We need a small robotic lawn mower for people with gardens of up to 500 m². It stays inside a boundary wire that the owner lays. This one doesn't dock: the owner carries it to the charger by hand, once a day at most. We plan on 15,000 a year. It has to run 1.5 hours on a charge at a mean draw of 36 W, climb 35% slopes, and cut at any height from 20 to 60 mm, set by hand without tools. It uses the 1 A charger we already sell for 18 V NiMH packs, which has a 5.5 x 2.1 mm plug.

Because it gets carried, keep it under 10.5 kg. Wherever people hold it must take 130 N, lifted level or hanging nose down. In winter it goes on a shed shelf with room for 800 x 620 mm and 340 mm of height. The rest of the year it's out in sun, rain and wet grass, so IP44. It will run into trees and garden chairs from every side and must notice and turn away. Children and pets will be around: work to EN 50636-2-107, make it obvious how to stop it, have the blades still within 2 seconds of that or of being picked up, and ask for a code before it starts again.

We assemble and test in our own hall. Around us we have the usual suppliers: foundries, machinists, sheet metal and press shops, plastics and rubber moulders, extruders, forges, spring and wire makers, platers, circuit board assemblers, and the motor, bearing and battery trade.

---

**What the slope, the hand and the tree ask for**

I size everything at the 10.5 kg limit, which weighs 103 N. A 35% slope is 19.3 degrees, so gravity pulls back with 34 N. I allow 15% rolling drag in grass, another 15 N. On wheels of 121 mm radius that is 49 x 0.121 = 5.9 N m, or 2.9 N m each for two driven wheels. A gearmotor rated at 3.5 N m, 6 N m peak, covers it. At 30 rpm the mower does 0.38 m/s.

Two rear wheels driven separately steer it, so the front only needs to follow. A single caster at the nose would fit the shelf, but it would flatten a strip of grass just ahead of the blades. Two casters, 332 mm apart, roll outside the cut. When they swivel they clear the blade circle by about 7.5 mm.

The battery is fifteen sub-C cells of 4 Ah, about 960 g, the heaviest bought part. It stands on the axle line between the two gearmotors, whose inner ends are 208 mm apart; the pack is 115 mm wide. There it loads the driven wheels, which need the grip.

For bumps I compare a sensing strip round the edge with a whole shell that floats. The strip misses a low branch that meets the hood. A floating shell feels that too, so mine stands on four rubber buffers and carries two magnets past Hall sensors inside the chassis. At an estimated 1.6 N/mm a buffer, 10 mm of travel absorbs 0.5 x 6.4 x 10² = 320 N mm, or 0.32 J. About 8 kg of chassis at 0.38 m/s brings 0.58 J. The buffers alone are not enough, so a peg in a ring at the nose and cups round the rear buffers end the travel at 10 mm.

**Blades and their height**

A fixed bar puts its full inertia into a stone or a foot. I use three loose blades of 35 x 18 x 0.6 mm on a 190 mm disc. Each weighs 3 g, is held out by its own spin, and folds back when it hits something. They cut a 220 mm circle. At 2,500 rpm the rated 0.12 N m is 31 W. The disc leans 4 degrees forward, so the rear blades pass 15 mm above the grass that the front ones have cut and don't spend power on it again. Under it a free-turning aluminium plate slides over the stubble.

Height could come from raising the nose on its casters. For 40 mm at the disc that tilts the chassis by 9 degrees, more than twice the lean I want. So the motor and disc move together. Their holder slides on two 6 mm rods: two bushes on the left rod, and a fork on the right one, so that an error in the rods' spacing can't jam it. A knob under the hatch turns a four-start screw of 45 mm lead, and 320 degrees cover the whole range. The steep thread has a price. Its lead angle is about 23 degrees, so the unit's weight can turn it back, and the friction of the O-ring on the stem has to hold the setting.

This stack of disc, motor, screw, knob and hatch sets the height of the mower ahead of the wheels. With the knob directly above the motor it stays well inside the shelf's 340 mm.

**Keeping water out of a mower that moves**

A floating shell can't be sealed, so everything electrical that can go there lives in an inner box. Its two halves meet on a 5 mm foam cord in a 3.5 mm groove, squeezed by 30%, under 16 screws. The wheel shafts leave through lip seals in end plates on gaskets. A rubber bellows joins the sliding motor holder to the chassis roof, with its bead clamped by a screwed ring. A breather evens out the pressure. A board under the lid's nose holds the Hall sensors for bumps and two tuned coils that pick up the boundary wire.

**Stopping it**

One wide orange button lies across the top, at the hatch's rear end, easy to find; the word STOP isn't on it in the model yet and must be added. Pressing it opens a sealed switch and frees the keypad cover, which springs back under the rear deck. The cover has its own switch, so the stop stays set until someone shuts the cover again. The keys under it are for the code, which the software asks for. Button, cover and both switches sit on one set of rails under the shell, so the shell's float can't disturb them. Either switch drops the motor relay and brakes all three motors without the processor.

For lifting, each caster rod slides 10 mm down in its swivel bearings when the nose leaves the ground. A ring magnet on the rod then leaves a Hall switch. When both hang, the blades brake. If someone lifts only the tail, the casters stay loaded, and the blades would depend on an accelerometer that senses the tilt and on the processor. The handle is at the tail, so this is the usual lift. So a sealed pressure strip, 90 mm long, lies under the handle's shelf, where the lifting fingers push up. Two barbed rubber studs snap it into the shelf, because glue doesn't hold on polypropylene. When it is pressed, or its lead breaks, it brakes the blades without the processor, and a latch keeps them stopped until the code is given. Its lead joins that of the main switch, which saves a second hole in the chassis. Whether every hold trips it is to be tested; nose down the fingers pull on the apron instead, which may need a strip too. A lift by the rear bumper still rests on accelerometer and processor, so that stop must be timed too. I estimate the disc with its blades at 0.00065 kg m², so 0.12 N m stops it from 262 rad/s in 0.00065 x 262 / 0.12 = 1.4 s.

**Materials and making**

At 15,000 a year moulds pay for themselves, so bosses, ribs and cable forks are moulded in. Shell, hatch and chassis are ASA, which stands sun, with 3 mm walls in shell and chassis. Motor holder, disc, rails and end plates are glass-filled nylon, because they carry load or threads. The drive wheels are polypropylene with a TPE tyre moulded on. They, the casters and the handle need UV-stabilised grades.

A plastic wheel can't sit directly on the motor's flatted 10 mm shaft. At 6 N m half the flat, 2.7 x 21.5 mm, carries about 3,300 N, which is 57 MPa and beyond polypropylene. A sintered steel hub takes that and passes it on through a 26 mm hexagon.

The caster rods are 7.94 mm stainless, which slides in the 8 mm bore of stock 608 bearings, two to each swivel. They are bent to pass the wheel on one side. With 130 N on one caster and a 43 mm lever the stress is 5,600 / 49 = 114 MPa, and about 165 MPa inside the 10 mm bends, below the 190 MPa proof strength of annealed 304. Skid plate and blades are press work. Motors, bearings, buffers, switches and seals are bought.

The handle is a separate moulding in glass-filled polypropylene. Its shelf and feet sit under posts of the chassis, so lifting presses plastic on plastic. But the fingers push up to 18 mm behind the posts, and the screws must hold that 130 x 18 = 2,300 N mm. Hanging nose down, the pull comes level with the feet, so their two screws take most of the 130 N in shear. Screws and posts must be worked out for both.

**Leads, assembly and service**

The blade motor's lead has slack for the 40 mm of travel. The lid's three leads lie in loops, so it can stand beside the chassis while they are plugged in. One M8 plug serves the shell's switches.

The lower chassis takes bearings, guide rods, handle, cutting unit, drives, battery and main board. The lid closes it, then come knob, wheels, disc and skid plate. The shell, with its controls and hatch already on, goes on last. Blades are changed from below: a 12 mm hole in the skid plate turns to each screw in turn, and the blade slides out sideways.

**Against the brief**

The model that follows lacks four changes this text calls for: the lower rear bumper, the word STOP on the button, stainless screws and UV-stabilised polypropylene. They hold up the release, and size and mass must be added up again with the bumper.

- Size: met, 710 x 550 x 300 mm in 800 x 620 x 340 mm.
- Mass: met, 9.2 kg as estimated, of 10.5 kg.
- Slope: torque met, 2.9 of 3.5 N m. Grip on wet grass isn't shown: the driven wheels bear only part of the weight, so they need a friction coefficient well above 0.35. Their load must be worked out, and the tyres need deeper lugs if they slip in the test.
- Cutting height 20 to 60 mm by hand: met. Whether it holds under vibration is to be tested.
- Run time: 3 Ah cells would give 18 x 3 / 36 = 1.5 h with nothing in reserve, and fall short with age or in long grass. So the pack has 4 Ah cells of the same size: 18 x 4 / 36 = 2 h new, and 1.5 h at three quarters of its capacity, for about 90 g and a third more charging time. To be tested; a pack aged beyond that, or long grass, can still fall short.
- 500 m²: one charge sweeps 0.22 x 0.38 x 7,200 = 600 m² before overlap (450 m² once the pack is down to 1.5 h), so a full cut takes several charges, and at one charge a day several days. To be tested.
- Charger: its plug fits, in a 5.5 x 2.1 mm socket under a cap beneath the tail. Whether it ends the charge rightly on 4 Ah cells is to be checked.
- Bumps from every side: missed at the tail below about 200 mm, where the handle stands uncovered and is fixed to the chassis, so a low obstacle goes unnoticed in reverse. The shell's rear bumper must reach down behind handle and wheels, leaving room for the 10 mm of float and for a hand to reach grip and main switch, and clearing the ground at the foot of a 35% slope; the shelf has 90 mm of length to spare. Elsewhere to be tested.
- Handle and rear bumper at 130 N, staying inside the wire, IP44, the code, the 2 s stop (above all when lifted by the tail) and EN 50636-2-107: to be tested.

Three weak spots stay open. There is no mechanical wheel brake; shorted windings and gear drag slow the mower on a slope, but it may creep. That must be worked out for 35%, and a holding brake added if it does. The blades stay 155 mm behind the nose for safety, and at the sides about 165 mm of border is left uncut; the buyer must be asked whether trimming it by hand will do. And several screws stand in wet grass with only zinc on them; they must become stainless.

design.py (build123d, millimetres) builds the pieces and their assembly, and ends with product, the parts list, where each made piece names the folder of its shop programs. Its other words: bodies: what moves as one, the first standing still; joins: how the copies of a body hold; joints: a tree, each at 0 in the pose drawn; after: joints that move first; holds_by: the pair that keeps a setting, or hand, or load; lifted: off the floor for this move; stops: copies that meet at the end of a range; couples: gears, screws, belts and cables; followers: pushed along until they touch; rolls: how it runs on the floor; springs: their two ends; cables: drawn only; order: each copy with the way it comes from, and how far; show: about six seconds of the product at work; comes_out: pulls right out; along: threaded on before the wire is fixed; yearly: how many are made in a year; spec: the ratings, loads, sizes and flows of such a product; turn: leaves its place by turning; drives: what moves each axis; unit: two parts of one bought reducer or screw. Part 1 of 4:

FILE: design.py
"""Robotic lawn mower for a boundary wire: floating shell, sealed chassis, two drive wheels, two casters, one blade disc.

Pieces are drawn with X forward, Y to the left and Z up, from the ground under the rear axle; FACING turns the nose to -y.
"""
import functools
import math

from build123d import *


def pairs(*spots):
    """Places (x, y) on the left, and the same on the right."""
    return [(x, s * y) for x, y in spots for s in ((1, -1) if y else (1,))]


# ---- Shell. Each sculpted surface is a B-spline over a net of (x, y, z) control points; nets from y = 0 are mirrored.
WALL = 3
SKIRT_Z = 55
HOOD = [  # rows from the centre line outward, each from the tail over the back and down the nose
    [(-202, 0, 165), (-183, 0, 225), (-161, 0, 297), (-126, 0, 330), (-60, 0, 327), (40, 0, 309), (150, 0, 283), (260, 0, 251), (350, 0, 221), (440, 0, 187), (499, 0, 158), (505, 0, 130), (509, 0, 88)],
    [(-199, 65, 165), (-179, 65, 225), (-156, 65, 293), (-122, 65, 325), (-60, 65, 324), (40, 65, 306), (150, 65, 280), (260, 65, 248), (350, 65, 220), (436, 62, 187), (494, 60, 157), (501, 60, 130), (505, 60, 88)],
    [(-186, 130, 165), (-166, 130, 225), (-145, 130, 271), (-117, 130, 311), (-60, 130, 315), (40, 130, 297), (150, 130, 272), (260, 130, 239), (345, 125, 214), (420, 118, 186), (478, 112, 156), (486, 115, 130), (490, 116, 88)],
    [(-171, 178, 165), (-157, 178, 220), (-138, 177, 261), (-111, 177, 296), (-60, 179, 305), (40, 178, 287), (150, 178, 263), (258, 174, 228), (333, 170, 207), (403, 157, 183), (458, 145, 153), (469, 147, 131), (472, 149, 88)],
    [(-163, 202, 165), (-151, 203, 215), (-132, 202, 253), (-107, 202, 284), (-58, 204, 292), (40, 204, 278), (148, 204, 254), (255, 191, 224), (328, 184, 205), (398, 171, 181), (449, 157, 152), (460, 162, 131), (463, 164, 88)],
    [(-153, 221, 164), (-142, 221, 211), (-125, 220, 246), (-101, 219, 273), (-55, 222, 282), (41, 223, 271), (146, 223, 247), (250, 205, 218), (320, 196, 199), (388, 185, 175), (436, 175, 151), (447, 181, 131), (450, 183, 88)],
    [(-139, 242, 164), (-130, 243, 207), (-116, 243, 238), (-95, 242, 261), (-52, 245, 269), (40, 246, 259), (143, 247, 235), (243, 227, 205), (300, 221, 191), (361, 213, 174), (396, 214, 161), (402, 224, 133), (404, 227, 88)],
    [(-125, 261, 164), (-117, 262, 201), (-107, 263, 230), (-89, 263, 251), (-50, 265, 257), (40, 266, 246), (141, 266, 222), (230, 246, 195), (280, 237, 185), (325, 230, 177), (356, 232, 167), (360, 241, 134), (362, 245, 88)],
    [(-110, 282, 164), (-104, 283, 197), (-95, 284, 222), (-81, 285, 240), (-48, 286, 244), (40, 287, 233), (138, 287, 207), (215, 271, 181), (255, 255, 179), (285, 244, 179), (308, 241, 170), (313, 250, 136), (315, 254, 88)]]
ARCH = [  # the bevel round the wheel arch, which runs on as the scoop's rear wall
    [(-196, 191, 150), (-176, 192, 230), (-130, 191, 305), (-40, 190, 317), (50, 190, 301), (134, 189, 278), (185, 190, 238), (229, 193, 172), (267, 193, 82)],
    [(-154, 236, 150), (-135, 236, 216), (-100, 234, 271), (-35, 235, 277), (45, 236, 264), (118, 236, 250), (162, 235, 210), (202, 237, 156), (234, 237, 81)],
    [(-97, 287, 150), (-84, 285, 182), (-58, 284, 215), (-22, 285, 223), (35, 288, 218), (93, 288, 207), (128, 286, 178), (158, 286, 130), (179, 285, 80)]]
DECK = [  # the sunken middle between the fins, and the hatch
    [(-185, 0, 283), (-90, 0, 285), (30, 0, 281), (150, 0, 264), (270, 0, 241), (375, 0, 213)],
    [(-185, 70, 279), (-90, 70, 281), (30, 70, 277), (150, 70, 262), (270, 70, 240), (375, 70, 211)],
    [(-185, 140, 266), (-90, 140, 268), (30, 140, 265), (150, 140, 253), (270, 140, 234), (375, 140, 206)],
    [(-185, 210, 246), (-90, 210, 246), (30, 210, 246), (150, 210, 239), (270, 210, 222), (375, 210, 197)]]
WAIST = [  # the scoop's inner wall
    [(-220, 215, 335), (0, 212, 330), (130, 186, 305), (260, 166, 265), (388, 150, 235)],
    [(-220, 232, 215), (0, 232, 215), (130, 227, 208), (260, 215, 190), (388, 196, 175)],
    [(-220, 240, 80), (0, 240, 80), (130, 243, 80), (260, 235, 80), (388, 216, 80)]]
CHEEK = [  # the scoop's front wall
    [(290, 140, 235), (345, 172, 238), (405, 190, 240)],
    [(268, 207, 160), (335, 243, 165), (405, 257, 165)],
    [(258, 226, 72), (325, 266, 72), (405, 285, 72)]]
SCOOP_FLOOR = (217, 228, 138, -0.12, -0.97)  # a point, and its slopes along x and y
PLAN = [(517, 0), (510, 68), (487, 134), (449, 195), (412, 233), (373, 255), (320, 264), (230, 270), (100, 275), (0, 275), (-70, 271), (-130, 263), (-230, 243)]  # at the skirt's edge
PLAN_DRAFT = 2.6
BUMPER_LOW, BUMPER_HIGH, LEDGE_SLOPE = 99, 117, 0.85
BUMPER_STEP = [(357, 252), (491, 116)]  # where the high part of the band ends, at the low band's height
FIN_FOOT = [(-200, 122, 266), (-143, 136, 266), (-60, 150, 262), (32, 146, 261), (137, 153, 249), (215, 156, 238), (258, 147, 232), (300, 105, 226)]
FIN_LEAN = 0.62
BAND_Z, BAND_HALF = 201, 190  # seat of the rear bumper
TAIL_EDGE = [(-260, BAND_Z), (-178, BAND_Z), (78, 114), (103, SKIRT_Z), (600, SKIRT_Z)]  # the lower edge, cut away over the wheels
CREASES = [(515, 0, 99), (491, 120, 108), (440, 201, 117), (362, 256, 105), (272, 266, 95), (40, 267, 235), (483, 126, 121), (371, 243, 125), (346, 245, 106), (307, 233, 122),
           (252, 220, 142), (201, 248, 121), (-28, 237, 270), (189, 211, 201), (235, 192, 230), (352, 229, 164), (305, 202, 174)]  # a point on each edge that is rounded; the small blends of the other edges are left sharp
RIDGES = [(-160, 0, 282), (35, 164, 290)]
STRIPE = [(225, 84), (342, 76), (437, 67), (500, 59), (520, 57)]  # half width of the centre strip
STRIPE_RISE = 0.8
NOSE_LINE, NOSE_LINE_CUT = [(465, 150), (436, 156), (405, 164), (363, 174), (324, 183)], (1.4, 0.4)  # the fine line that runs up each side of the nose; its width and depth
HATCH_REAR = 32
HATCH_EDGE = [(357, 0), (353, 38), (341, 77), (324, 106), (299, 131), (263, 151), (215, 158), (137, 155), (HATCH_REAR, 147)]
TRAY_Z, TRAY_SLOPE = 243, -0.125  # floor of the recess under the hatch, at HATCH_REAR
TRAY_RIBS = [((235, 149), (236, 158)), ((267, 141), (271, 149.5)), ((299, 120), (305.5, 126.5))]  # under the hatch's edge
GAP = 1.2
OPENING = [(-67, 0), (-51, 86), (HATCH_REAR + 4, 95)]  # over the keypad

# ---- Screws in plastic: pilot, boss and clearance hole
SCREW, PILOT, BOSS, CLEAR = (3.9, 13), 3.1, 8, 4.4
SMALL_SCREW, SMALL_PILOT, SMALL_BOSS, SMALL_CLEAR = (2.9, 9.5), 2.3, 6, 3.3
HINGE_SCREW, RING_SCREW, BOARD_SCREW = (2.9, 16), (2.9, 25), (3, 8)

# ---- What the shell carries
MOUNT_D, MOUNT_L, MOUNT_ENDS = 16, 40, (2, 9)  # rubber buffers
REAR_MOUNT, REAR_MOUNT_Z = (-66, 153), 214
FRONT_MOUNT = (278, 136)
FLOAT, FLOAT_TURN = 10, 1.2  # how far a bump shifts the shell, and slews it
LIMITER_X, LIMITER_Z, LIMITER_D, RING_TOP = 386, 177.5, 20, 183  # a peg of the shell in a wide ring on the chassis ends that travel at the nose
REAR_PEG_D, REAR_PEG_Z, CUP_TOP = 23, 246, 255.5  # at the tail the boss of each rear buffer does so, in a cup round it
SINK = 3.5  # how far the shell can be pressed down before peg, ring and cups bear it
WELL_D = 17  # of the screws in the fins
MAGNET, MAGNET_Z = (369, 38), 180
BAND_SCREWS = pairs((-176, 0), (-161, 120))
BAND_TOP = 227
SPRUE_WINDOW = (133, 38, 48, 6)  # under the hatch, where the sprue is routed out: x, length, width, radius
PLATEAU = [(78, 0, 92, 261, 262), (113, 11, 89, 270, 272.5), (229, 6, 83, 249, 251.5), (236, 6, 82.5, 245.8, 248.4), (271, 6, 81.5, 238.6, 241), (286, 0, 81, 230, 231.5)]  # hatch's raised middle: x, bow, half width, z at edge and centre
HATCH_WALL = 2.8
HINGE, HINGE_Y, HINGE_FOOT_Z, HINGE_SCREWS = (6, 254), 105, 252, (58, 74)
HINGE_PIN, HINGE_FOOT_T, NECK, SPOKE_ANGLE = 9, 8, 36.5, 87  # the swan neck: its radius, and the spoke that meets the deck
HATCH_SWING = 100
COIL_WIRE, COIL_R, COIL_PITCH, COIL_TURNS = 1.6, 6, 1.7, 8  # a torsion spring on each hinge pin raises the freed hatch and holds it open
COIL_LEGS, COIL_LEG, COIL_TIP, COIL_BEND = (15, -110.5), 26, 9, 2.4  # headings of the fixed and the moving leg above the level, their length, and the tip behind the spoke
COIL_WRAP, COIL_FREE = 360 * COIL_TURNS + COIL_LEGS[0] - COIL_LEGS[1], HATCH_SWING + 20  # its whole angle, and how far the shut hatch has wound it: 0.39 N m
COIL_Y, COIL_POST_D, PIN_SHOULDER = HINGE_Y + 6.8, 6, HINGE_Y + 22
CATCH_PLAN = [(329, 0), (333, 27), (350.2, 34), (353.6, 0)]
CATCH_Z, CATCH_SLOPE = 225.2, -0.245  # its top, at the rear edge
CATCH_T, CATCH_LIP_Z, CATCH_HOOK = 3, 221.6, 1.6  # its rear lip lies over the hatch's hook
CATCH_PIVOT, CATCH_PIN, CATCH_SWING = (331, 210), (3, 10), 13
CATCH_HOLE = 3.5  # turns on the free end of a coiled pin to ISO 8750, which is up to 3.35 across
CATCH_WEB_X, CATCH_WING_Z, CATCH_ARM_Y, EAR_Y = 335, 218.3, (32, 34.7), (35, 39.2)
CATCH_SPRING, CATCH_SPRING_L, CATCH_COIL = (346, 207), 10, (5.5, 0.5)  # x and z of its lower seat, fitted length, diameter and wire
CATCH_SCREWS, CATCH_SEAT_Z = pairs((339, 46)), 207
STOP_REAR, STOP_CORNER, STOP_FRONT, STOP_HALF = 34, 84, 102, 93.5
STOP_TOP, STOP_CROWN, STOP_BOTTOM = 290.5, 216, 246
STOP_PIVOT, STOP_PIN, STOP_SWING = (132, 250.5), (46, 252), 3.2  # the pivot lies well ahead, so that the whole face presses
STOP_SPRING, SPRING_L, STOP_COIL = (78, 50), 20, (7.4, 0.6)
HOOK, HOOK_RAMP, HOOK_Y = (27.2, 258), (11, 252.2), 85.5  # the button's two hooks, which hold the cover shut: top corner, foot of the ramp
BRIDGE, BRIDGE_Z, BRIDGE_SCREWS = (42, 104), 232, [(50, 90.5), (94, 90.5)]  # it ties the rails and carries both switches
STOP_SWITCH, COVER_SWITCH, SWITCH_H, SWITCH_GAP = (66, 0), (46, -70, 257), 19, 0.3  # their panel faces
GUARD_Y, STOP_GIVE = 13, 1.2  # posts take the button's foot before the switch bottoms; when a slap bends the bridge by so many degrees, the rails take the rest
PIVOT_D = 4.4
RAIL_Y, RAIL_SCREWS = 95, [(-100, 252), (125, 215)]  # inner face; x and z of the seats
RAIL_SCREW_Y, RAIL_FRONT = 106, 141
COVER_FRONT, COVER_SLOPE, COVER_L, COVER_TRAVEL, COVER_HALF = (27.5, 284), 5, 94, 82, 82
RUNNER_Z, LUG_Z, LUG_Y = -24, -29, (62, 88)  # under the cover's crown: its runners, and the lugs that the hooks catch
COVER_SPRING, COVER_SPRING_L, COVER_COIL = (-172.5, 85.5, -27.5), 62, (5, 0.4)  # its rear end, from the shut cover's front edge

# ---- Chassis
FLOOR_Z, BELLY_Z, RAMP, SPLIT_Z, LID_Z, NOSE_Z = 74, 95, (22, 72), 156, 193, 174
TUB = [(-114, -144), (-67, -200), (32, -200), (75, -115), (338, -115), (366, -93), (419, 0), (366, 93), (338, 115), (75, 115), (32, 200), (-67, 200), (-114, 144), (-114, 104), (-146, 96), (-146, 56), (-114, 48)]
TUB_R, TUB_DRAFT, TUB_EDGE, NOSE_X = 14, 1.5, 5, 312
SEAT_R = 10.96  # a light grip on a 608 bearing
SEAL_D, GROOVE_W, GROOVE_H, LIP, LID_LIP = 5, 6.4, 3.5, 2.2, 6
FLANGE_Z = SPLIT_Z - GROOVE_H - WALL
LID_SCREWS = pairs((-102, 180), (88, 128), (175, 128), (250, 128), (392, 74), (57, 180)) + [(-127, 15), (-127, -75)]
ARM_SCREW, ARM_EYE, ARM_STRIP_X = (370, 112), (393, 168), 364
LUG_PLATES = [[(371, 88), (396, 44), (401, 44), (398, 78), (380, 90)], [(66, 136), (76, 118), (106, 118), (93, 134)]]  # webs in the flange, at the nose and at the waist
GUSSETS = [((392, 74), (378, 80)), ((392, 74), (391, 46)), ((88, 128), (102, 113)), ((88, 128), (69, 122))]  # from a lug to the wall
BELLY_HOLES, BELLY_HOLE_Z = [(*spot, d) for x, y, d in ((85, 98, 4), (188, 98, 4), (38, 104, 5), (32, 149, 5)) for spot in pairs((x, y))] + [(-61, 117, 9)], 104  # blind cores of short posts
WING, WING_RIBS = [(80, 120), (296, 120), (262, 146), (225, 152), (165, 147), (80, 138)], (115, 130, 145, 160, 195)  # the lid's ribbed flange along each side
HANDLE_X, HANDLE_FRONT, SHELF_Z, CHEEK_Z = -127, -121, 138, 110  # screws, front edge, and the tops of shelf and feet
HANDLE_SCREWS = [(-138, SHELF_Z), (138, SHELF_Z), (-88, CHEEK_Z), (32, CHEEK_Z)]  # y and z
HANDLE_ROWS = [(80, [(-150, 0), (-147, 90), (-137, 150), (-118, 176)]), (108, [(-172, 0), (-165, 90), (-148, 155), (-118, 184)]), (190, [(-182, 0), (-173, 100), (-152, 165), (-118, 196)])]
GRIP_Z, GRIP_HALF, GRIP_LIP = 106, 66, 2
GRIP_STRIP, GRIP_STRIP_AT = (14, 90, 5), (-135, -28)  # a pressure strip under the shelf, between the feet: its size, and x and y of its middle
GRIP_STUD_Y, GRIP_STUD_HOLE = 35, 4.2  # its two studs: how far from its middle, and their holes in the shelf
SOCKET, SOCKET_Z = (-129, 76), 104  # charge socket under the round cap
MAIN_SWITCH = (-171, 0, 168)  # the floor of its well in the handle
GLAND = (-112, 116)  # y and z of its lead in the rear wall
TUB_FORK, LID_FORKS = (110, -100, 140, 5), [(200, 99, 182, 4), (290, 99, 182, 4)]  # x, y, z and the cable that each grips
BREATHER, SEAL_T = (125, 70), 0.8  # and the squeezed thickness of the seals under what passes a wall
TOWER, TOWER_Z = [(-76, -66), (18, -66), (18, 66), (-76, 66)], 236  # carries the keypad
STOP_SOCKET = (133, 0)  # for the lead of both switches, under the window in the tray
KEYS = [(x, y) for x in (-10, -28, -46) for y in (27, 9, -9, -27)]  # twelve keys and three lamps
LAMPS = [(x, 43) for x in (-16, -28, -40)]
PANEL, PANEL_Z, PANEL_SCREWS, KEY_SWITCH_H = (-28, 74, 108), 225.9, pairs((-59, 47), (3, 47)), 9.5  # x of its middle, length, width; its switches end 0.2 under the keys
SENSOR, SENSOR_Z, SENSOR_SCREWS = (356, 44, 104), 162.5, pairs((351, 46))
MAIN_BOARD, MAIN_AT = (200, 100), (-85, 129)  # upright across the rear wall
BOARD_GRIPS, BOARD_SLOT, FUNNEL = (-96, -50, 16, 96), 45, 3.8  # slotted ribs at its top and bottom edge, the height of the slots at its ends, and what the lid's ribs gather each way
BOARD_T, KEYPAD_T, KEY, KEY_HOLE = 1.6, 0.28, 15.5, 11  # a key of this overlay film takes under 3 N besides the 1 N of its switch
MAIN_PLUGS = {"J1": (25, "Plug 3"), "J2": (-10, "Plug 3"), "J3": (89, "Plug 2"), "J4": (72, "Plug 8"), "J5": (-82, "Plug 8"), "J6": (-53, "Blade plug"), "J7": (7, "Plug 4"), "J8": (-27, "Plug 5"), "J9": (46, "Plug 9")}  # place along the top edge
PLUGS = {"Plug 2": ("XH", 2), "Plug 3": ("VH", 3), "Plug 4": ("XH", 4), "Plug 5": ("XH", 5), "Plug 8": ("XH", 8), "Plug 9": ("XH", 9), "Blade plug": ("VH", 8)}  # JST series and ways
SERIES = {"XH": (2.5, 2.45, 2.9, 9.8), "VH": (3.96, 1.95, 4.25, 16.5)}  # pitch, end beyond the last pin, half width, height
PLUG_ROW = 38
CELL_D, CELL_L, BATTERY_X = 23, 43, -17  # sub-C cells, five by three
BATTERY_Z, BATTERY_POST, POST_Z = FLOOR_Z + WALL, 68, 89
PAD, PAD_SQUEEZED = (36, 100, 8), 5.5
RETAINER_Z = BATTERY_Z + CELL_L + 2 + PAD_SQUEEZED

# ---- Drive wheels
WHEEL_R, TRACK, TREAD_W, LUGS, LUG_H = 121, 452, 26, 34, 3.5
RIM_R, CAP_R, SPOKE_TURN = 114, 85.5, -12
COLLAR_Y, GASKET_T, PLATE_SCREW, PLATE_PIP = 209, 1.2, 20, 7
PLATE_Y = COLLAR_Y + GASKET_T
GEAR_D, GEAR_L, MOTOR_L, GEAR_PCD, GEAR_RATIO = 42, 52, 54, 35, 100
AXLE_D, AXLE_FLAT, AXLE_PLAY, SHAFT_D, HUB_AF = 10, 4.2, 0.05, 12, 26  # each hub sits on a flatted end, and is clamped against the shoulder of the thicker shaft

# ---- Casters
SWIVEL, TRAIL, CASTER_R, CASTER_W = (352, 166), 27, 49, 48
ROD_D, ROD_BEND, ROD_SIDE, ROD_OVER, ROD_TOP = 7.94, 10, 34, 100, 167  # 5/16 inch rod, which slides in the 8 mm bore of its bearings
ARM = [(292, 110), (378, 60), (387, 178), (366, 189), (333, 185)]
ARM_Z, ARM_TOP = 113, 150
SWIVEL_BEARINGS, CASTER_BEARING, COLLAR_L = (ARM_Z, ARM_TOP - 7), 11.5, 2.5  # 608 bearings, and the collars that they stand on
DROP, LIFT_MAGNET = 10, (8, 15, 3)  # a lifted caster drops so far, and its ring magnet leaves a Hall switch on the lid
SEAT_SKIRT = 6  # under the arm: a lower bearing that follows the dropping caster stays in it, and is led home again
LIFT_SWITCH, LIFT_Y, LIFT_SCREWS, GROMMET = (11, 25.5, 3), 156, pairs((SWIVEL[0], 136), (SWIVEL[0], 148)), (340, 78)  # its size and outer end
LIFT_Z = ARM_TOP + DROP  # the clip that the lifted caster hangs on
LIFT_SEAT_Z = LIFT_Z + 1 + LIFT_MAGNET[2]  # level with the magnet's top, so that the field at the switch changes its sign as the magnet drops

# ---- Cutting unit, drawn at a cutting height of 40 mm. Heights "_S" run along the leaning shaft, from the blades.
CUTTER_X, CUT_AT, CUT_LEAN, CUT_TRAVEL = 255, (252, 48), 4, 20
DISC_R, BLADE_PIVOT, BLADE, BLADE_TIP = 95, 85, (35, 18, 0.6), 24.5
BLADE_TURN, SKID_TURN = 68, 38
SKID_S, SKID_T, SKID_PCD, SKID_WELL, ACCESS_D = -10, 1.2, 30, (19.5, 1.2), 12  # the screws lie in a shallow well: its radius and depth
WEB_S, HUB_TOP_S, HUB_D, HUB_PCD, MOTOR_S = 6, 22, 17, 38, 26
BLADE_MOTOR_D, BLADE_MOTOR_L, BLADE_MOTOR_PCD = 56, 36, 36
FACE_RING_R, FACE_RING_CORD, FACE_RING_DEPTH = 23.75, 1.5, 1.15  # the O-ring under it, outside its screws
RECESS_R, ROOF_Z, NECK_R, GUARD_R = 68, 122, 43, 109
FOLD_R, BEAD, BEAD_SQUEEZED, RING_PCD = 54.2, (4, 4), 3, 127  # the bellows, of 50 Shore A, ends in a bead, which a ring screws to the roof
RING_SKIRT = 11  # keeps the ring flat on the bead between its screws
HOLDER_R, HOLDER_Z, NUT_Z, NUT_SCREWS = 37.5, 147, 160, pairs((30, 36), (-30, 36))
GUIDE_Y, GUIDE_D, GUIDE_L, GUIDE_Z = 82, 6, 95, 97.5
GUIDES, BUSH = (126, 168), (8, 6)  # the holder's guides: two bushes on the left rod, and a fork on the right one that leaves the pitch free
KNOB_R, KNOB_Z, STEM_D, STEM_Z = 69, 203, 36, 135
LEAD, STARTS, THREAD_DEPTH, THREAD_ROOT, THREAD_FLAT, RELIEF_Z, NUT_LUG = 45, 4, 2, 3, 14.6, 183.5, 40  # less than one turn gives all heights; flanks at 45 degrees
KNOB_TURN, TICKS = 360 * CUT_TRAVEL / LEAD, 9  # a tick for every 5 mm, read at a pointer on the lid
KNOB_WELL, KNOB_SQUARE = 168, 16  # the well leaves the shell room to float
ORING_Z, TIE_Z, TIE_W = 197, 70.5, 4.6

FACING = Rot(0, 0, -90)
CUT = Pos(CUT_AT[0], 0, CUT_AT[1]) * Rot(0, CUT_LEAN, 0)
COVER_SHUT = Pos(COVER_FRONT[0], 0, COVER_FRONT[1]) * Rot(0, -COVER_SLOPE, 0)
OUTWARD, REARWARD = Rot(-90, 0, 0), Rot(0, -90, 0)  # turn Z to the left, and to the rear


def tan(degrees):
    return math.tan(math.radians(degrees))


def blend(points, t):
    """The point at t (0 to 1) on the clamped B-spline of these control points."""
    k = min(3, len(points) - 1)
    spans = len(points) - k
    knot = lambda i: min(max(i - k, 0), spans)
    first = min(max(int(t * spans), 0), spans - 1)
    p = points[first:first + k + 1]
    for r in range(1, k + 1):
        shares = [(t * spans - knot(first + j)) / (knot(first + j + k + 1 - r) - knot(first + j)) for j in range(r, k + 1)]
        p = [tuple(u + (v - u) * s for u, v in zip(a, b)) for a, b, s in zip(p, p[1:], shares)]
    return p[0]


def patch(net, inset=0.0):
    """The surface of a control net, moved inward by inset."""
    if net[0][0][1] == 0:
        net = [[(x, -y, z) for x, y, z in row] for row in net[:0:-1]] + net
    across, along, grid = 3 * len(net) + 2, 4 * len(net[0]), []
    for i in range(across + 1):
        row, beside = ([blend(column, i / across + d) for column in zip(*net)] for d in (0, 1e-4))
        grid.append([])
        for j in range(along + 1):
            p = Vector(blend(row, j / along))
            normal = (Vector(blend(row, j / along + 1e-4)) - p).cross(Vector(blend(beside, j / along)) - p)
            grid[-1].append(p - (normal * 1e6).normalized() * inset)
    return Face.make_surface_from_array_of_points(grid, tol=0.03, min_deg=3)


def under(net, inset=0.0, way=(0, 0, -340)):
    """All that lies under a surface, or beside it."""
    return Solid.extrude(patch(net, inset), way)


def both(half):
    """Points (x, y) of a left half that starts on the centre line, as one run from the right to the left."""
    return [(x, -y) for x, y in half[:0:-1]] + list(half)


def outline(half, inset, z):
    """A smooth U through a half outline, moved inward by inset and closed by a straight line."""
    curve = Edge.make_spline([Vector(x, y, z) for x, y in both(half)])
    spots = [curve.position_at(k / 48) + Vector(0, 0, 1).cross(curve.tangent_at(k / 48)) * inset for k in range(49)]
    return Wire([Edge.make_spline(spots, parameters=list(range(49))), Edge.make_line(spots[-1], spots[0])])


def slab(profile, y0=-400, y1=400):
    """A side profile (x, z), run across from y0 to y1."""
    return Solid.extrude(Face(Wire.make_polygon([(x, y0, z) for x, z in profile])), (0, y1 - y0, 0))


def block(x0, x1, y0, y1, z0, z1):
    return Solid.make_box(x1 - x0, y1 - y0, z1 - z0, Plane((x0, y0, z0)))


def ruled(*sections):
    """A solid through polygons of as many corners each."""
    return Solid.make_loft([Wire.make_polygon(s) for s in sections], True)


def flip(shape):
    return shape.mirror(Plane.XZ)


def cone(x, y, root, tip, d, draft=0.6):
    """A boss, or the pin that forms a hole: d across at its tip, and wider toward its root."""
    return Solid.make_cone(d / 2 + abs(tip - root) * tan(draft), d / 2, abs(tip - root), Plane((x, y, root), z_dir=(0, 0, tip - root)))


def rod(x, y, z0, z1, d):
    return Solid.make_cylinder(d / 2, abs(z1 - z0), Plane((x, y, min(z0, z1))))


def turned(*profile):
    """A profile (r, z), turned about Z."""
    return Solid.revolve(Face(Wire.make_polygon([(r, 0, z) for r, z in profile])), 360, Axis.Z)


def ring(corners, z=0, inset=0, radius=0):
    """A polygon (anticlockwise) with round corners, moved inward by inset."""
    points, arcs = [Vector(x, y, z) for x, y in corners], []
    for a, b, c in zip(points[-1:] + points, points, points[1:] + points[:1]):
        u, v = (b - a).normalized(), (c - b).normalized()
        left, next_left, turn = Vector(-u.Y, u.X), Vector(-v.Y, v.X), math.copysign(1, u.cross(v).Z)
        mitre = (left + next_left) / (1 + u.dot(v))
        r = turn * radius - inset if radius else 0
        centre = b + mitre * (inset + r)
        arcs.append((centre - left * r, centre - mitre.normalized() * r, centre - next_left * r))
    edges = []
    for arc, following in zip(arcs, arcs[1:] + arcs[:1]):
        edges += [Edge.make_three_point_arc(*arc)] if radius else []
        edges.append(Edge.make_line(arc[2], following[0]))
    return Wire(edges)


def prism(corners, root, tip, draft=0.6, inset=0, radius=0):
    """A polygon raised from root to tip, narrowing by the draft."""
    return Solid.make_loft([ring(corners, root, inset, radius), ring(corners, tip, inset + abs(tip - root) * tan(draft), radius)], True)


def rect(x0, x1, y0, y1=None):
    y0, y1 = (-y0, y0) if y1 is None else (y0, y1)
    return [(x0, y0), (x1, y0), (x1, y1), (x0, y1)]


def rib(a, b, root, tip, thickness=1.8, draft=0.55):
    """A rib from a to b in plan, of that thickness at its root."""
    side = Vector(a[1] - b[1], b[0] - a[0]).normalized() * thickness / 2
    return prism([(p.X, p.Y) for p in (Vector(a) - side, Vector(b) - side, Vector(b) + side, Vector(a) + side)], root, tip, draft)


def round_about(radius, count, start=0):
    return [(radius * math.cos(math.radians(start + 360 * k / count)), radius * math.sin(math.radians(start + 360 * k / count))) for k in range(count)]


def edges_at(shape, spots):
    """The edges whose middles lie nearest these points, on both sides."""
    edges = [(e, e.position_at(0.5)) for e in shape.edges()]
    return list({min(edges, key=lambda e: (e[1] - Vector(x, v, z)).length)[0] for x, y, z in spots for _, v in pairs((x, y))})


def tray_z(x):
    return TRAY_Z + TRAY_SLOPE * (x - HATCH_REAR)


@functools.cache
def hood(inset):
    return under(HOOD, inset)


@functools.cache
def deck(inset):
    return under(DECK, inset, (0, 0, -150))


def skirt(inset, z):
    return outline(PLAN, inset + (z - SKIRT_Z) * tan(PLAN_DRAFT), z)


def ledge(z, inset):
    """What lies under the bumper's sloping top, whose outer edge is at z."""
    z -= inset * math.hypot(1, LEDGE_SLOPE)
    edge = (z - SKIRT_Z) * tan(PLAN_DRAFT) + inset * LEDGE_SLOPE * tan(PLAN_DRAFT)
    return Solid.make_loft([outline(PLAN, edge - 8, 30), outline(PLAN, edge - 8, z - 8 * LEDGE_SLOPE), outline(PLAN, edge + 22, z + 22 * LEDGE_SLOPE)], True)


def hatch_prism(inset, low=185, high=330, rear=HATCH_REAR):
    """The hatch's outline as a drafted prism, moved inward by inset."""
    edge = HATCH_EDGE + [(-20, 143)]
    return Solid.make_loft([outline(edge, inset + (235 - z) * tan(1.5), z) for z in (low, high)], True) & slab([(rear + inset + (255 - low) * tan(1.5), low - 1), (400, low - 1), (400, high + 1), (rear + inset + (255 - high) * tan(1.5), high + 1)])


def stripe(rear, bottom):
    """The centre strip's plan, as a prism."""
    left = Edge.make_spline([Vector(x, y, bottom) for x, y in STRIPE])
    right = flip(left)
    plan = Face(Wire([left, Edge.make_line(left @ 1, right @ 1), right, Edge.make_line(right @ 0, left @ 0)]))
    return Solid.extrude(plan, (0, 0, 200)) & block(rear, 560, -100, 100, 0, 400)


@functools.cache
def skin(inset):
    """The shell as one solid body, with every face moved inward by inset; it runs on below its lower edge."""
    flank = under(WAIST, inset, (0, 130, 0)) - under(ARCH, inset) - under(CHEEK, inset, (0, -150, 0))
    x, y, z, dx, dy = SCOOP_FLOOR
    z -= inset * math.sqrt(1 + dx * dx + dy * dy)
    roof = ruled(*[[(u, s * v, z + dx * (u - x) + dy * (v - y) if up else 30) for s, v, up in ((1, 285, 0), (1, 285, 1), (1, 200, 1), (-1, 200, 1), (-1, 285, 1), (-1, 285, 0))] for u in (140, 374)])
    (x0, y0), (x1, y1) = BUMPER_STEP
    step = lambda h: [(x0 + 0.45 * (h - 93) + 1.1 * inset, 300, h), (560, 300, h), (560, y1 + 10 + 0.55 * (h - BUMPER_LOW) + 1.15 * inset, h), (x0 + 0.45 * (h - 93) + 1.1 * inset, y1 - 20 + 0.55 * (h - BUMPER_LOW) + 1.15 * inset, h)]
    high = ledge(BUMPER_HIGH, inset) & ruled(step(80), step(145))
    low = ledge(BUMPER_LOW, inset) & block(368, 560, -300, 300, 32, 150)
    body = (hood(inset) - flank - flip(flank)) + roof + low + high + flip(high)
    body &= Solid.make_loft([skirt(inset, 40), skirt(inset, 340)], True)
    if not inset:
        body += hood(-STRIPE_RISE) & stripe(330, 95)
    out = inset * math.hypot(1, FIN_LEAN)
    trough = Solid.make_loft([Wire.make_polygon([(x, s * (y + out + FIN_LEAN * (h - z)), h) for s, h in ((1, z - 14), (1, z + 80), (-1, z + 80), (-1, z - 14))]) for x, y, z in FIN_FOOT]) - deck(inset)
    tray = hatch_prism(-inset) - slab([(0, 150), (420, 150), (420, tray_z(420) - inset), (0, tray_z(0) - inset)])
    return body - tray - trough


def below_edge():
    """All that lies below the shell's lower edge."""
    return slab(TAIL_EDGE + [(600, 0), (-260, 0)]) + block(-260, -120, -BAND_HALF, BAND_HALF, 100, BAND_Z)


def nose_line():
    """The groove of the left line."""
    width, depth = NOSE_LINE_CUT
    a, b = (Edge.make_spline([Vector(x, y + s * width / 2, BUMPER_HIGH + 12) for x, y in NOSE_LINE]) for s in (1, -1))
    return Solid.extrude(Face(Wire([a, Edge.make_line(a @ 1, b @ 1), b, Edge.make_line(b @ 0, a @ 0)])), (0, 0, 100)) - hood(depth)


@functools.cache
def shell_outside():
    body = skin(0)
    body = body.fillet(3, edges_at(body, CREASES))
    body = body.fillet(2.5, edges_at(body, RIDGES))
    line, rests = nose_line(), [rib(a, b, tray_z(a[0]) - 1.5, 250, 2.2) & deck(HATCH_WALL + 0.4) for a, b in TRAY_RIBS]
    return body.fuse(*rests, *map(flip, rests)).cut(line, flip(line))


@functools.cache
def shell_room():
    """The hollow of the shell, less the bosses that hang in it."""
    tube = lambda x, y, z, d, bore, top: cone(x, y, top, z, d) - cone(x, y, z - 1, top + 1, bore - (top - z) * 2 * tan(0.5), 0.5)
    hanging = [tube(x, v, z, BOSS, PILOT + 0.1, z + 28) for x, z in RAIL_SCREWS for _, v in pairs((x, RAIL_SCREW_Y))]
    hanging += [tube(x, y, BAND_Z, BOSS - 1, PILOT + 0.1, BAND_Z + 42) for x, y in BAND_SCREWS] + [cone(x, y, CATCH_SEAT_Z, CATCH_SEAT_Z - 10, SMALL_BOSS) for x, y in CATCH_SCREWS]
    hanging += [cone(x, y, 216, SPLIT_Z + MOUNT_L, 11) - rod(x, y, 190, 220, 6) for x, y in pairs(FRONT_MOUNT)]
    hanging += [cone(x, y, 220, MAGNET_Z, 13.6) - rod(x, y, 170, MAGNET_Z + 5, 10.1) - cone(x, y, MAGNET_Z, 221, 8.4, 0.5) for x, y in pairs(MAGNET)]
    hanging += [cone(x, y, 300, REAR_PEG_Z, REAR_PEG_D, 1.5) - cone(x, y, REAR_PEG_Z - 1, REAR_MOUNT_Z + MOUNT_L, MOUNT_D + 0.4, 3) for x, y in pairs(REAR_MOUNT)]
    gussets = [rib((LIMITER_X + 0.16 * u, 0.16 * v), (LIMITER_X + u, v), 212, RING_TOP + SINK) for u, v in ((52, 0), (34, 40), (34, -40))]
    hanging += [tube(LIMITER_X, 0, LIMITER_Z, LIMITER_D, LIMITER_D - 4.2, LIMITER_Z + 34), *gussets]
    return skin(WALL).cut(*hanging)


def shell_windows():
    """Openings that are formed from above: over the keypad, round the knob, for the catch's screws, and the wells of the rear screws."""
    (x0, _), (x1, y1), (x2, y2) = OPENING
    rim = lambda z, g: Wire([Edge.make_three_point_arc((x1 - g, y1 + g, z), (x0 - g, 0, z), (x1 - g, -y1 - g, z)), *Wire.make_polygon([(x1 - g, -y1 - g, z), (x2, -y2 - g, z), (x2, y2 + g, z), (x1 - g, y1 + g, z)], False).edges()])
    seat = REAR_MOUNT_Z + MOUNT_L + WALL
    return [Solid.make_loft([rim(258, -0.3), rim(300, 0.7)], True),
            cone(CUTTER_X, 0, 240, 196, KNOB_WELL, 2), *(cone(x, y, CATCH_SEAT_Z + 1, CATCH_SEAT_Z - 11, SMALL_PILOT - 0.15) for x, y in CATCH_SCREWS),
            *(cone(x, y, 305, seat, WELL_D, 1.5) + rod(x, y, seat - 6, seat + 1, 5.5) for x, y in pairs(REAR_MOUNT))]


def shell_slot():
    """The opening for the stop button, the rails and the hinge arms, which is formed from below."""
    half = [(108, 88), (RAIL_FRONT + 2, 88), (RAIL_FRONT + 2, 100), (86, 100), (86, 114), (26, 114)]
    return prism([(x, -y) for x, y in half[::-1]] + half, 215, 285, 1) & deck(WALL + 0.4)


def make_shell():
    with BuildPart() as shell:
        add(shell_outside())
        add(below_edge(), mode=Mode.SUBTRACT)
        add(shell_room(), mode=Mode.SUBTRACT)
        add(shell_slot(), mode=Mode.SUBTRACT)
        add(shell_windows(), mode=Mode.SUBTRACT)
        with BuildSketch(Plane.XY.offset(TRAY_Z)), Locations((SPRUE_WINDOW[0], 0)):
            RectangleRounded(*SPRUE_WINDOW[1:])
        extrude(amount=-25, mode=Mode.SUBTRACT)
    return shell.part


def band_plan(z0, z1):
    return prism([(-200, 1.4 - BAND_HALF), (-135, 0.4 - BAND_HALF), (-135, BAND_HALF - 0.4), (-200, BAND_HALF - 1.4)], z0, z1, 0)


def make_rear_bumper():
    """A strip over the tail's lower edge, with a flange under it."""
    with BuildPart() as band:
        add(hood(-3.3))
        add(band_plan(BAND_Z - WALL, BAND_TOP), mode=Mode.INTERSECT)
        add(hood(-0.3) & block(-200, -130, -200, 200, BAND_Z, 260), mode=Mode.SUBTRACT)
        add(hood(20) & block(-200, -120, -200, 200, 190, 210), mode=Mode.SUBTRACT)
        add([rod(x, y, 190, 204, CLEAR) + block(x, x + 30, y - CLEAR / 2, y + CLEAR / 2, 190, 204) for x, y in BAND_SCREWS], mode=Mode.SUBTRACT)
    return band.part


def plateau(inset):
    def section(x, bow, half, edge, centre):
        edge, centre, half = edge - inset, centre - inset, half - 0.45 * inset
        top = Edge.make_three_point_arc((x, -half, edge), (x + bow, 0, centre), (x, half, edge))
        return Wire([top, *Wire.make_polygon([(x, half, edge), (x, half + 14, edge - 18), (x, -half - 14, edge - 18), (x, -half, edge)], False).edges()])
    return Solid.make_loft([section(*row) for row in PLATEAU], True)


def stop_plan(z, inset):
    """The stop button's outline: straight behind and at the sides, bowed in front."""
    y, rear = STOP_HALF - inset, STOP_REAR + inset
    front = Edge.make_three_point_arc((STOP_CORNER - inset, -y, z), (STOP_FRONT - inset, 0, z), (STOP_CORNER - inset, y, z))
    return Wire([front, *Wire.make_polygon([front @ 1, (rear, y, z), (rear, -y, z), front @ 0], False).edges()])


def catch_plan(z, grow, front=0):
    (x0, _), (x1, y1), (x2, y2), (x3, _) = CATCH_PLAN
    rear = Edge.make_three_point_arc((x1 - grow, y1 + grow, z), (x0 - grow, 0, z), (x1 - grow, -y1 - grow, z))
    y2 += grow + front * (y2 - y1) / (x2 - x1)
    nose = Edge.make_three_point_arc((x2 + front, -y2, z), (x3 + front, 0, z), (x2 + front, y2, z))
    return Face(Wire([rear, Edge.make_line(rear @ 1, nose @ 0), nose, Edge.make_line(nose @ 1, rear @ 0)]))


@functools.cache
def hatch_room():
    return deck(HATCH_WALL) + plateau(HATCH_WALL)


def make_hatch():
    with BuildPart() as hatch:
        add(deck(0) + (deck(-STRIPE_RISE) & stripe(281, 190)) + plateau(0))
        add(Solid.extrude(Face(outline(HATCH_EDGE + [(-20, 143)], GAP, 195)), (0, 0, 100)) & block(STOP_REAR + 0.3, 400, -200, 200, 0, 400), mode=Mode.INTERSECT)
        places = pairs(*((x, HINGE_Y) for x in HINGE_SCREWS))
        bosses = [cone(x, y, 272, HINGE_FOOT_Z, SMALL_BOSS) for x, y in places]
        feet = [rib((296, y), (310, y), 232, 200, 2.2) - slab([(280, 190), (320, 190), (320, tray_z(320)), (280, tray_z(280))]) for _, y in pairs((0, 96))]
        web = lambda x0, z0, x1, z1, y: ruled(*[[(x0, y - t, z0 + h), (x1, y - t, z1 + h), (x1, y + t, z1 + h), (x0, y + t, z0 + h)] for h, t in ((0, 0.7), (26, 0.97))])
        ribs = [web(48, 244, x, z, y) for x, z, side in ((280, 221, 113), (240, 232, 124)) for _, y in pairs((0, side))]  # they take the hinge's moment at its stop
        ribs += [rib((x, y), (x, 1.18 * y), 272, HINGE_FOOT_Z + 0.4, 2) for x, y in places]
        add(hatch_room().cut(*bosses, *feet, *ribs), mode=Mode.SUBTRACT)
        add([rod(x, y, 250, HINGE_FOOT_Z + 9.5, SMALL_PILOT) for x, y in places], mode=Mode.SUBTRACT)
        add(Solid.make_loft([stop_plan(250, -GAP + 0.2), stop_plan(285, -GAP - 0.5)], True) + block(0, 40, -STOP_HALF - 1, STOP_HALF + 1, 250, 285), mode=Mode.SUBTRACT)
        add(Solid.extrude(catch_plan(205, 1, 8), (0, 0, 30)), mode=Mode.SUBTRACT)
        x, barb = CATCH_PLAN[0][0], CATCH_LIP_Z - 0.25  # the hook that the catch holds down; its 30 degree ramp starts well behind the catch's edge
        hook = [(x - 3.6, CATCH_Z - 1.5), (x - 3.4, barb - 6.8), (x - 2, barb - 6.8), (x + CATCH_HOOK, barb - 0.6), (x + CATCH_HOOK, barb), (x - 1.1, barb), (x - 1.2, CATCH_Z - 1.5)]
        add(slab(hook) & prism(rect(x - 5, x + 3, 6), CATCH_Z, barb - 7))
    return hatch.part


def catch_top(x):
    return CATCH_Z + CATCH_SLOPE * (x - CATCH_PLAN[0][0])


def catch_bore(d, y0, y1):
    return Pos(CATCH_PIVOT[0], 0, CATCH_PIVOT[1]) * OUTWARD * rod(0, 0, y0, y1, d)


def tipped(x, z, pivot, degrees):
    """Where a point (x, z) of a lever comes to lie when the lever's front is turned down."""
    p = Vector(x - pivot[0], 0, z - pivot[1]).rotate(Axis.Y, degrees)
    return pivot[0] + p.X, pivot[1] + p.Z


def make_catch():
    """A finger pad on two arms. Pressed down, it tips forward off the hatch's hook; at rest its wings lie on the holder's ears."""
    (x0, _), x1, (px, pz), (seat_x, seat_z) = CATCH_PLAN[0], CATCH_PLAN[3][0] + 1, CATCH_PIVOT, CATCH_SPRING
    knee, front, seat = x0 + (CATCH_LIP_Z + CATCH_T - CATCH_Z) / CATCH_SLOPE, CATCH_WEB_X + 2, seat_z + CATCH_SPRING_L
    with BuildPart() as catch:
        with BuildSketch(Plane.XZ):
            Polygon((x0 - 1, CATCH_LIP_Z), (knee, CATCH_LIP_Z), (x1, catch_top(x1) - CATCH_T), (x1, catch_top(x1)), (x0 - 1, catch_top(x0 - 1)), align=None)
        extrude(amount=36, both=True)
        add(Solid.extrude(catch_plan(200, 0), (0, 0, 40)), mode=Mode.INTERSECT)
        chamfer(catch.edges().sort_by(Axis.Z)[-1], 0.8)
        add([prism(rect(CATCH_WEB_X, front, EAR_Y[1] - 0.5), CATCH_WING_Z, pz + 2), block(CATCH_WEB_X, front, -36, 36, CATCH_WING_Z, catch_top(front) - 1) & Solid.extrude(catch_plan(200, 0), (0, 0, 40))])
        with BuildSketch(Plane.XZ) as side:
            Polygon((px - 3.5, CATCH_WING_Z), (px - 3.3, pz - 3.3), (px + 2, pz - 3.3), (front - 0.3, pz + 2.2), (front - 0.2, CATCH_WING_Z), align=None)
            fillet(side.vertices().group_by(Axis.Y)[0], 3)
        arm = extrude(amount=-40, mode=Mode.PRIVATE) & prism(rect(px - 5, front + 1, *CATCH_ARM_Y), CATCH_WING_Z, pz - 4)
        add([arm, flip(arm), cone(seat_x, 0, seat + 2, seat, 6.4), cone(seat_x, 0, seat + 1, seat - 2, 3.6, 10)])
        add(catch_bore(CATCH_HOLE, -40, 40), mode=Mode.SUBTRACT)
    return catch.part


def over_tray(height):
    """All that lies under the tray's floor, raised by height."""
    return slab([(300, 190), (370, 190), (370, tray_z(370) + height), (300, tray_z(300) + height)])


def make_catch_holder():
    """Screwed to the tray. It has two ears for the pins, the seat of the spring, and two posts that the pressed pad lands on."""
    (x, z), rear, rest = CATCH_SPRING, CATCH_PIVOT[0] - 3.8, CATCH_WEB_X + (CATCH_WING_Z - 203) * tan(0.6)
    half = [(352, 28), (345, 51), (rear - 0.4, 51), (rear - 0.4, EAR_Y[0] - 0.15), (CATCH_WEB_X + 3.5, EAR_Y[0] - 0.15)]
    post_x, post_z = tipped(x + 3, catch_top(x + 3) - CATCH_T, CATCH_PIVOT, CATCH_SWING)
    with BuildPart() as holder:
        add(prism([(u, -v) for u, v in half[::-1]] + half, 202, 209) & over_tray(2.4))
        ear = prism(rect(rear, rest, *EAR_Y), 203, CATCH_WING_Z - 0.3)
        post = prism(rect(post_x - 2.3, post_x + 0.1, 14, 22), 203, post_z)
        add([ear, flip(ear), post, flip(post), cone(x, 0, 203, z, 7), cone(x, 0, z - 1, z + 2, 3.6, 10), *(cone(u, v, 203, CATCH_SEAT_Z + 0.6, 6.6) for u, v in CATCH_SCREWS)])
        add([over_tray(0), catch_bore(CATCH_PIN[0] - 0.08, -45, 45), *(rod(u, v, 200, 210, SMALL_CLEAR) for u, v in CATCH_SCREWS)], mode=Mode.SUBTRACT)
    return holder.part


def coil(d, wire, length):
    with BuildPart() as spring:
        add(tube(d - 2 * wire, d, 0, length))
    return spring.part


def make_catch_spring():
    return coil(*CATCH_COIL, CATCH_SPRING_L)


def coil_legs():
    """The left hatch spring about its pivot, as (root, way) of the fixed leg and of the moving one."""
    ways = [Vector(1, 0, 0).rotate(Axis.Y, -a) for a in COIL_LEGS]
    return [(way.rotate(Axis.Y, -90) * COIL_R + Vector(0, y, 0), way * s) for way, y, s in zip(ways, (COIL_Y + COIL_PITCH * COIL_WRAP / 360, COIL_Y), (-1, 1))]


def coil_tips():
    (outer, back), (inner, down) = coil_legs()
    return outer + back * COIL_LEG, inner + down * COIL_LEG - Vector(0, COIL_TIP, 0)

def make_left_hatch_spring():
    (outer, back), (inner, down) = coil_legs()
    with BuildPart() as spring:
        with BuildLine() as leg:
            FilletPolyline(inner, inner + down * COIL_LEG, coil_tips()[1], radius=COIL_BEND)
        with BuildSketch(Plane(inner, z_dir=down)):
            Circle(COIL_WIRE / 2)
        sweep(path=leg.line)
        add(Solid.make_cylinder(COIL_WIRE / 2, COIL_LEG, Plane(outer, z_dir=back)))
        add(OUTWARD * tube(2 * COIL_R - COIL_WIRE - 0.04, 2 * COIL_R + COIL_WIRE + 0.04, inner.Y - COIL_WIRE / 2 - 0.02, outer.Y + COIL_WIRE / 2 + 0.02))
    return spring.part


def make_right_hatch_spring():
    with BuildPart() as spring:
        add(make_left_hatch_spring())
        mirror(about=Plane.XZ, mode=Mode.REPLACE)
    return spring.part


def make_hinge_arm():
    """A swan neck of I section that lifts the hatch clear of the deck; drawn about its pivot."""
    foot, screws = HINGE[1] - HINGE_FOOT_Z, [x - HINGE[0] for x in HINGE_SCREWS]
    flange = [(-4, 0), (-3.9, 5), (-1.9, 5), (-1.75, 1.2), (1.75, 1.2), (1.9, 5), (3.9, 5), (4, 0)]
    with BuildPart() as arm:
        with BuildSketch(Plane.XY.rotated((0, 8, 0))), Locations((NECK, 0)):
            Polygon(*flange, *[(u, -v) for u, v in flange[-2:0:-1]], align=None)
        revolve(axis=Axis.Y, revolution_arc=SPOKE_ANGLE - 8)
        for side in (1, -1):
            beam = lambda plan, pockets: prism(plan, 0, 5.2 * side, 0.6).cut(*(prism(p, 6 * side, 1.2 * side, 1.5) for p in pockets))
            spoke = beam(rect(0, NECK + 4.3, 4), [rect(HINGE_PIN / 2 + 4, NECK + 2, 1.9)])
            base = beam(rect(NECK - 4.3, screws[1] + 4, foot - 0.04, foot + HINGE_FOOT_T + 0.04), [rect(x0, x1 - 3.6, foot + 2.1, foot + HINGE_FOOT_T - 2.1) for x0, x1 in ((NECK - 2, screws[0]), (screws[0] + 3.6, screws[1]))])
            add([OUTWARD * s for s in (Rot(0, 0, SPOKE_ANGLE) * spoke, cone(0, 0, 0, 5.3 * side, HINGE_PIN + 5.6, 1), base)])
        add(OUTWARD * rod(0, 0, -6, 6, HINGE_PIN + 0.4), mode=Mode.SUBTRACT)
        add([rod(x, 0, -foot - HINGE_FOOT_T - 1, 1 - foot, SMALL_CLEAR) for x in screws], mode=Mode.SUBTRACT)
    return arm.part


def stop_body(inset):
    crown = Pos(STOP_REAR, 0, STOP_TOP) * Rot(0, 94, 0) * rod(STOP_CROWN, 0, -40, 100, 2 * (STOP_CROWN - inset))
    low, high = STOP_BOTTOM - bool(inset), 295
    walls = Solid.make_loft([stop_plan(z, inset + (z - STOP_BOTTOM) * tan(1)) for z in (low, high)], True)
    brow = Solid.make_loft([Wire.make_circle(r - inset, Plane((STOP_FRONT - 246, 0, z))) for r, z in ((254, 244), (238, 296))], True)
    return walls & crown & brow


def stop_holes():
    """Pivot hole and travel slot of the left wall."""
    x, z = STOP_PIN
    travel = (STOP_PIVOT[0] - x) * tan(STOP_SWING + STOP_GIVE)
    return [Pos(STOP_PIVOT[0], 0, STOP_PIVOT[1]) * OUTWARD * rod(0, 0, STOP_HALF - 3.5, 200, PIVOT_D + 0.4), block(x - 3, x + 3, STOP_HALF - 3.5, 200, z - PIVOT_D / 2, z + PIVOT_D / 2 + travel)]


def plunger_notch():
    """Where the cover switch's plunger passes the button's rear wall."""
    _, y, z = COVER_SWITCH
    return prism(rect(STOP_REAR - 2, STOP_REAR + 5, y - 5.5, y + 5.5), STOP_BOTTOM - 1, z + 9.5, 1)


def make_stop_button():
    (x, y), (px, pz), (hook_x, hook_z) = STOP_SWITCH, STOP_PIVOT, HOOK
    with BuildPart() as button:
        add(stop_body(0))
        fillet([e for e in button.edges() if e.center().Z > STOP_BOTTOM + 16 and e.length > 30], 1.5)
        foot = [rib((x - u, y - v), (x + u, y + v), 292, BRIDGE_Z + SWITCH_H + SWITCH_GAP, 2.2) for u, v in ((6, 0), (0, GUARD_Y + 4))]
        seats = [rib((x - u, y - v), (x + u, y + v), 288, z, 1.9) for x, y in pairs(STOP_SPRING) for r, z in ((4.4, BRIDGE_Z + SPRING_L), (2.9, STOP_BOTTOM + 1)) for u, v in ((r, 0), (0, r))]
        add(stop_body(2.5).cut(*foot, *seats), mode=Mode.SUBTRACT)
        # arms that reach under the hatch to the pivot, and hooks that reach under the cover's runners
        arm = rib((STOP_CORNER - 6, STOP_HALF - 1.35), (px + 5.5, STOP_HALF - 1.35), STOP_BOTTOM, 260, 2.6, 1) & slab([(70, 240), (px + 6, 240), (px + 6, pz + 2), (px + 3, pz + 4.7), (STOP_CORNER, 259), (70, 259)])
        hook = rib((HOOK_RAMP[0], HOOK_Y), (STOP_REAR + 2, HOOK_Y), STOP_BOTTOM, hook_z + 1, 3) & slab([(0, 240), (40, 240), (40, hook_z - 5), (hook_x + 0.1, hook_z - 5), HOOK, (hook_x - 1.2, hook_z), HOOK_RAMP, (0, HOOK_RAMP[1])])
        add([arm, flip(arm), hook, flip(hook)])
        add([plunger_notch(), *stop_holes(), *map(flip, stop_holes())], mode=Mode.SUBTRACT)
    return button.part


def switch_wall():
    """The outline (y, z) of the wall that holds the cover switch."""
    _, y, z = COVER_SWITCH
    return [(y + u, v) for u, v in ((-11, BRIDGE_Z), (11, BRIDGE_Z), (10.6, z + 4), (5, z + 10), (-5, z + 10), (-10.6, z + 4))]


def make_stop_bridge():
    """A ribbed plate under the stop button."""
    (x0, x1), half, low, (x, y) = BRIDGE, RAIL_Y - 0.1, BRIDGE_Z - WALL, STOP_SWITCH
    guard = BRIDGE_Z + SWITCH_H + SWITCH_GAP - (STOP_PIVOT[0] - x + 0.8) * tan(STOP_SWING)
    with BuildPart() as bridge:
        add(prism(rect(x0, x1, half), low, BRIDGE_Z, 0))
        add([rib((u, -86), (u, 86), low + 1, low - 9, 2.2) for u in (x0 + 1.5, x - GUARD_Y, x + GUARD_Y, x1 - 1.5)] + [rib((x0 + 1, v), (x1 - 1, v), low + 1, low - 8.8, 2) for _, v in pairs((0, GUARD_Y), (0, 60))])
        add([rib((x - 4, v), (x + 4, v), low + 1, guard, 3) for _, v in pairs((0, GUARD_Y))] + [cone(u, v, low + 1, BRIDGE_Z + 4, 4.4, 8) for u, v in pairs(STOP_SPRING)])
        # two keys each side lie between the rail's bosses and place it
        add([rib((u + way * 4.1, s * 86), (u + way * 4.1, s * (half - 0.4)), low + 1, BRIDGE_Z + 3, 2, 3) for (u, _), way in zip(BRIDGE_SCREWS, (1, -1)) for s in (1, -1)])
        with BuildSketch(Plane.YZ.offset(COVER_SWITCH[0])):
            Polygon(*switch_wall(), align=None)
            with Locations(COVER_SWITCH[1:]):
                Circle(6.1, mode=Mode.SUBTRACT)
        extrude(amount=WALL)
        add([rod(u, v, low - 1, BRIDGE_Z + 1, d) for spots, d in ((pairs(*BRIDGE_SCREWS), SMALL_CLEAR), ([STOP_SWITCH], 12.2), ([(x + 20, COVER_SWITCH[1])], 6)) for u, v in spots], mode=Mode.SUBTRACT)
    return bridge.part


def cover_eye():
    """The hole for the left spring's hook."""
    x, y, z = COVER_SPRING
    return Pos(x + COVER_SPRING_L + COVER_TRAVEL + 2.5, 0, z) * OUTWARD * rod(0, 0, y - 1.5, 200, 2)


def make_keypad_cover():
    """Drawn with its front edge at x = 0 and its crown at z = 0; two springs draw it back under the deck."""
    crown = lambda inset: Rot(0, 90, 0) * rod(600, 0, -COVER_L - 5, 5, 1200 - 2 * inset)
    with BuildPart() as cover:
        add(prism(rect(-COVER_L, 0.5, COVER_HALF + 0.6), RUNNER_Z, 2, 1.5) & crown(0))
        add(prism(rect(-COVER_L - 9, -2, COVER_HALF - 1.9), RUNNER_Z - 1, 2, 1.5) & crown(2.5), mode=Mode.SUBTRACT)
        add(prism(rect(-9, 9, LUG_Y[0]), RUNNER_Z - 1, -17, 1.5), mode=Mode.SUBTRACT)
        add([block(-COVER_L + 0.1, 0.4, *sorted((s * (COVER_HALF - 1), s * (RAIL_Y - 0.4))), RUNNER_Z, RUNNER_Z + 2.5) for s in (1, -1)])
        x, y, z = COVER_SPRING
        fin = x + COVER_SPRING_L + COVER_TRAVEL
        below = [prism(rect(-2, 0.4, LUG_Y[0], LUG_Y[1]), RUNNER_Z, LUG_Z), prism(rect(fin, fin + 6, y - 1, y + 1), RUNNER_Z, z - 3) - cover_eye()]
        add(below + [flip(b) for b in below])
        with BuildSketch(Plane.YZ.offset(-2.4)):  # the arched finger lip
            with BuildLine():
                ThreePointArc((-58, -3.4), (0, 4), (58, -3.4))
                ThreePointArc((58, -3.4), (0, -1.2), (-58, -3.4))
            make_face()
        extrude(amount=2.2)
    return cover.part


def track(x, z):
    """A point (x, z) of the shut cover, in the mower."""
    return tuple((COVER_SHUT * Pos(x, 0, z)).position)[::2]


def rail_holes():
    """The upright holes of the left rail: for its two screws, for those of the bridge, and for the cover spring's hook."""
    (x0, z0), (x1, z1) = RAIL_SCREWS
    eye_x, eye_z = track(COVER_SPRING[0] - 2.5, COVER_SPRING[2])
    return [prism(rect(x0 - 3, x0 + 3, RAIL_SCREW_Y - CLEAR / 2, RAIL_SCREW_Y + CLEAR / 2), 150, z0 + 0.1, 0, radius=2), rod(x1, RAIL_SCREW_Y, 150, z1 + 0.1, CLEAR),
            *(rod(x, y, 150, STOP_BOTTOM - 1, SMALL_PILOT) for x, y in BRIDGE_SCREWS), rod(eye_x, COVER_SPRING[1], 150, eye_z + 1.5, 2)]
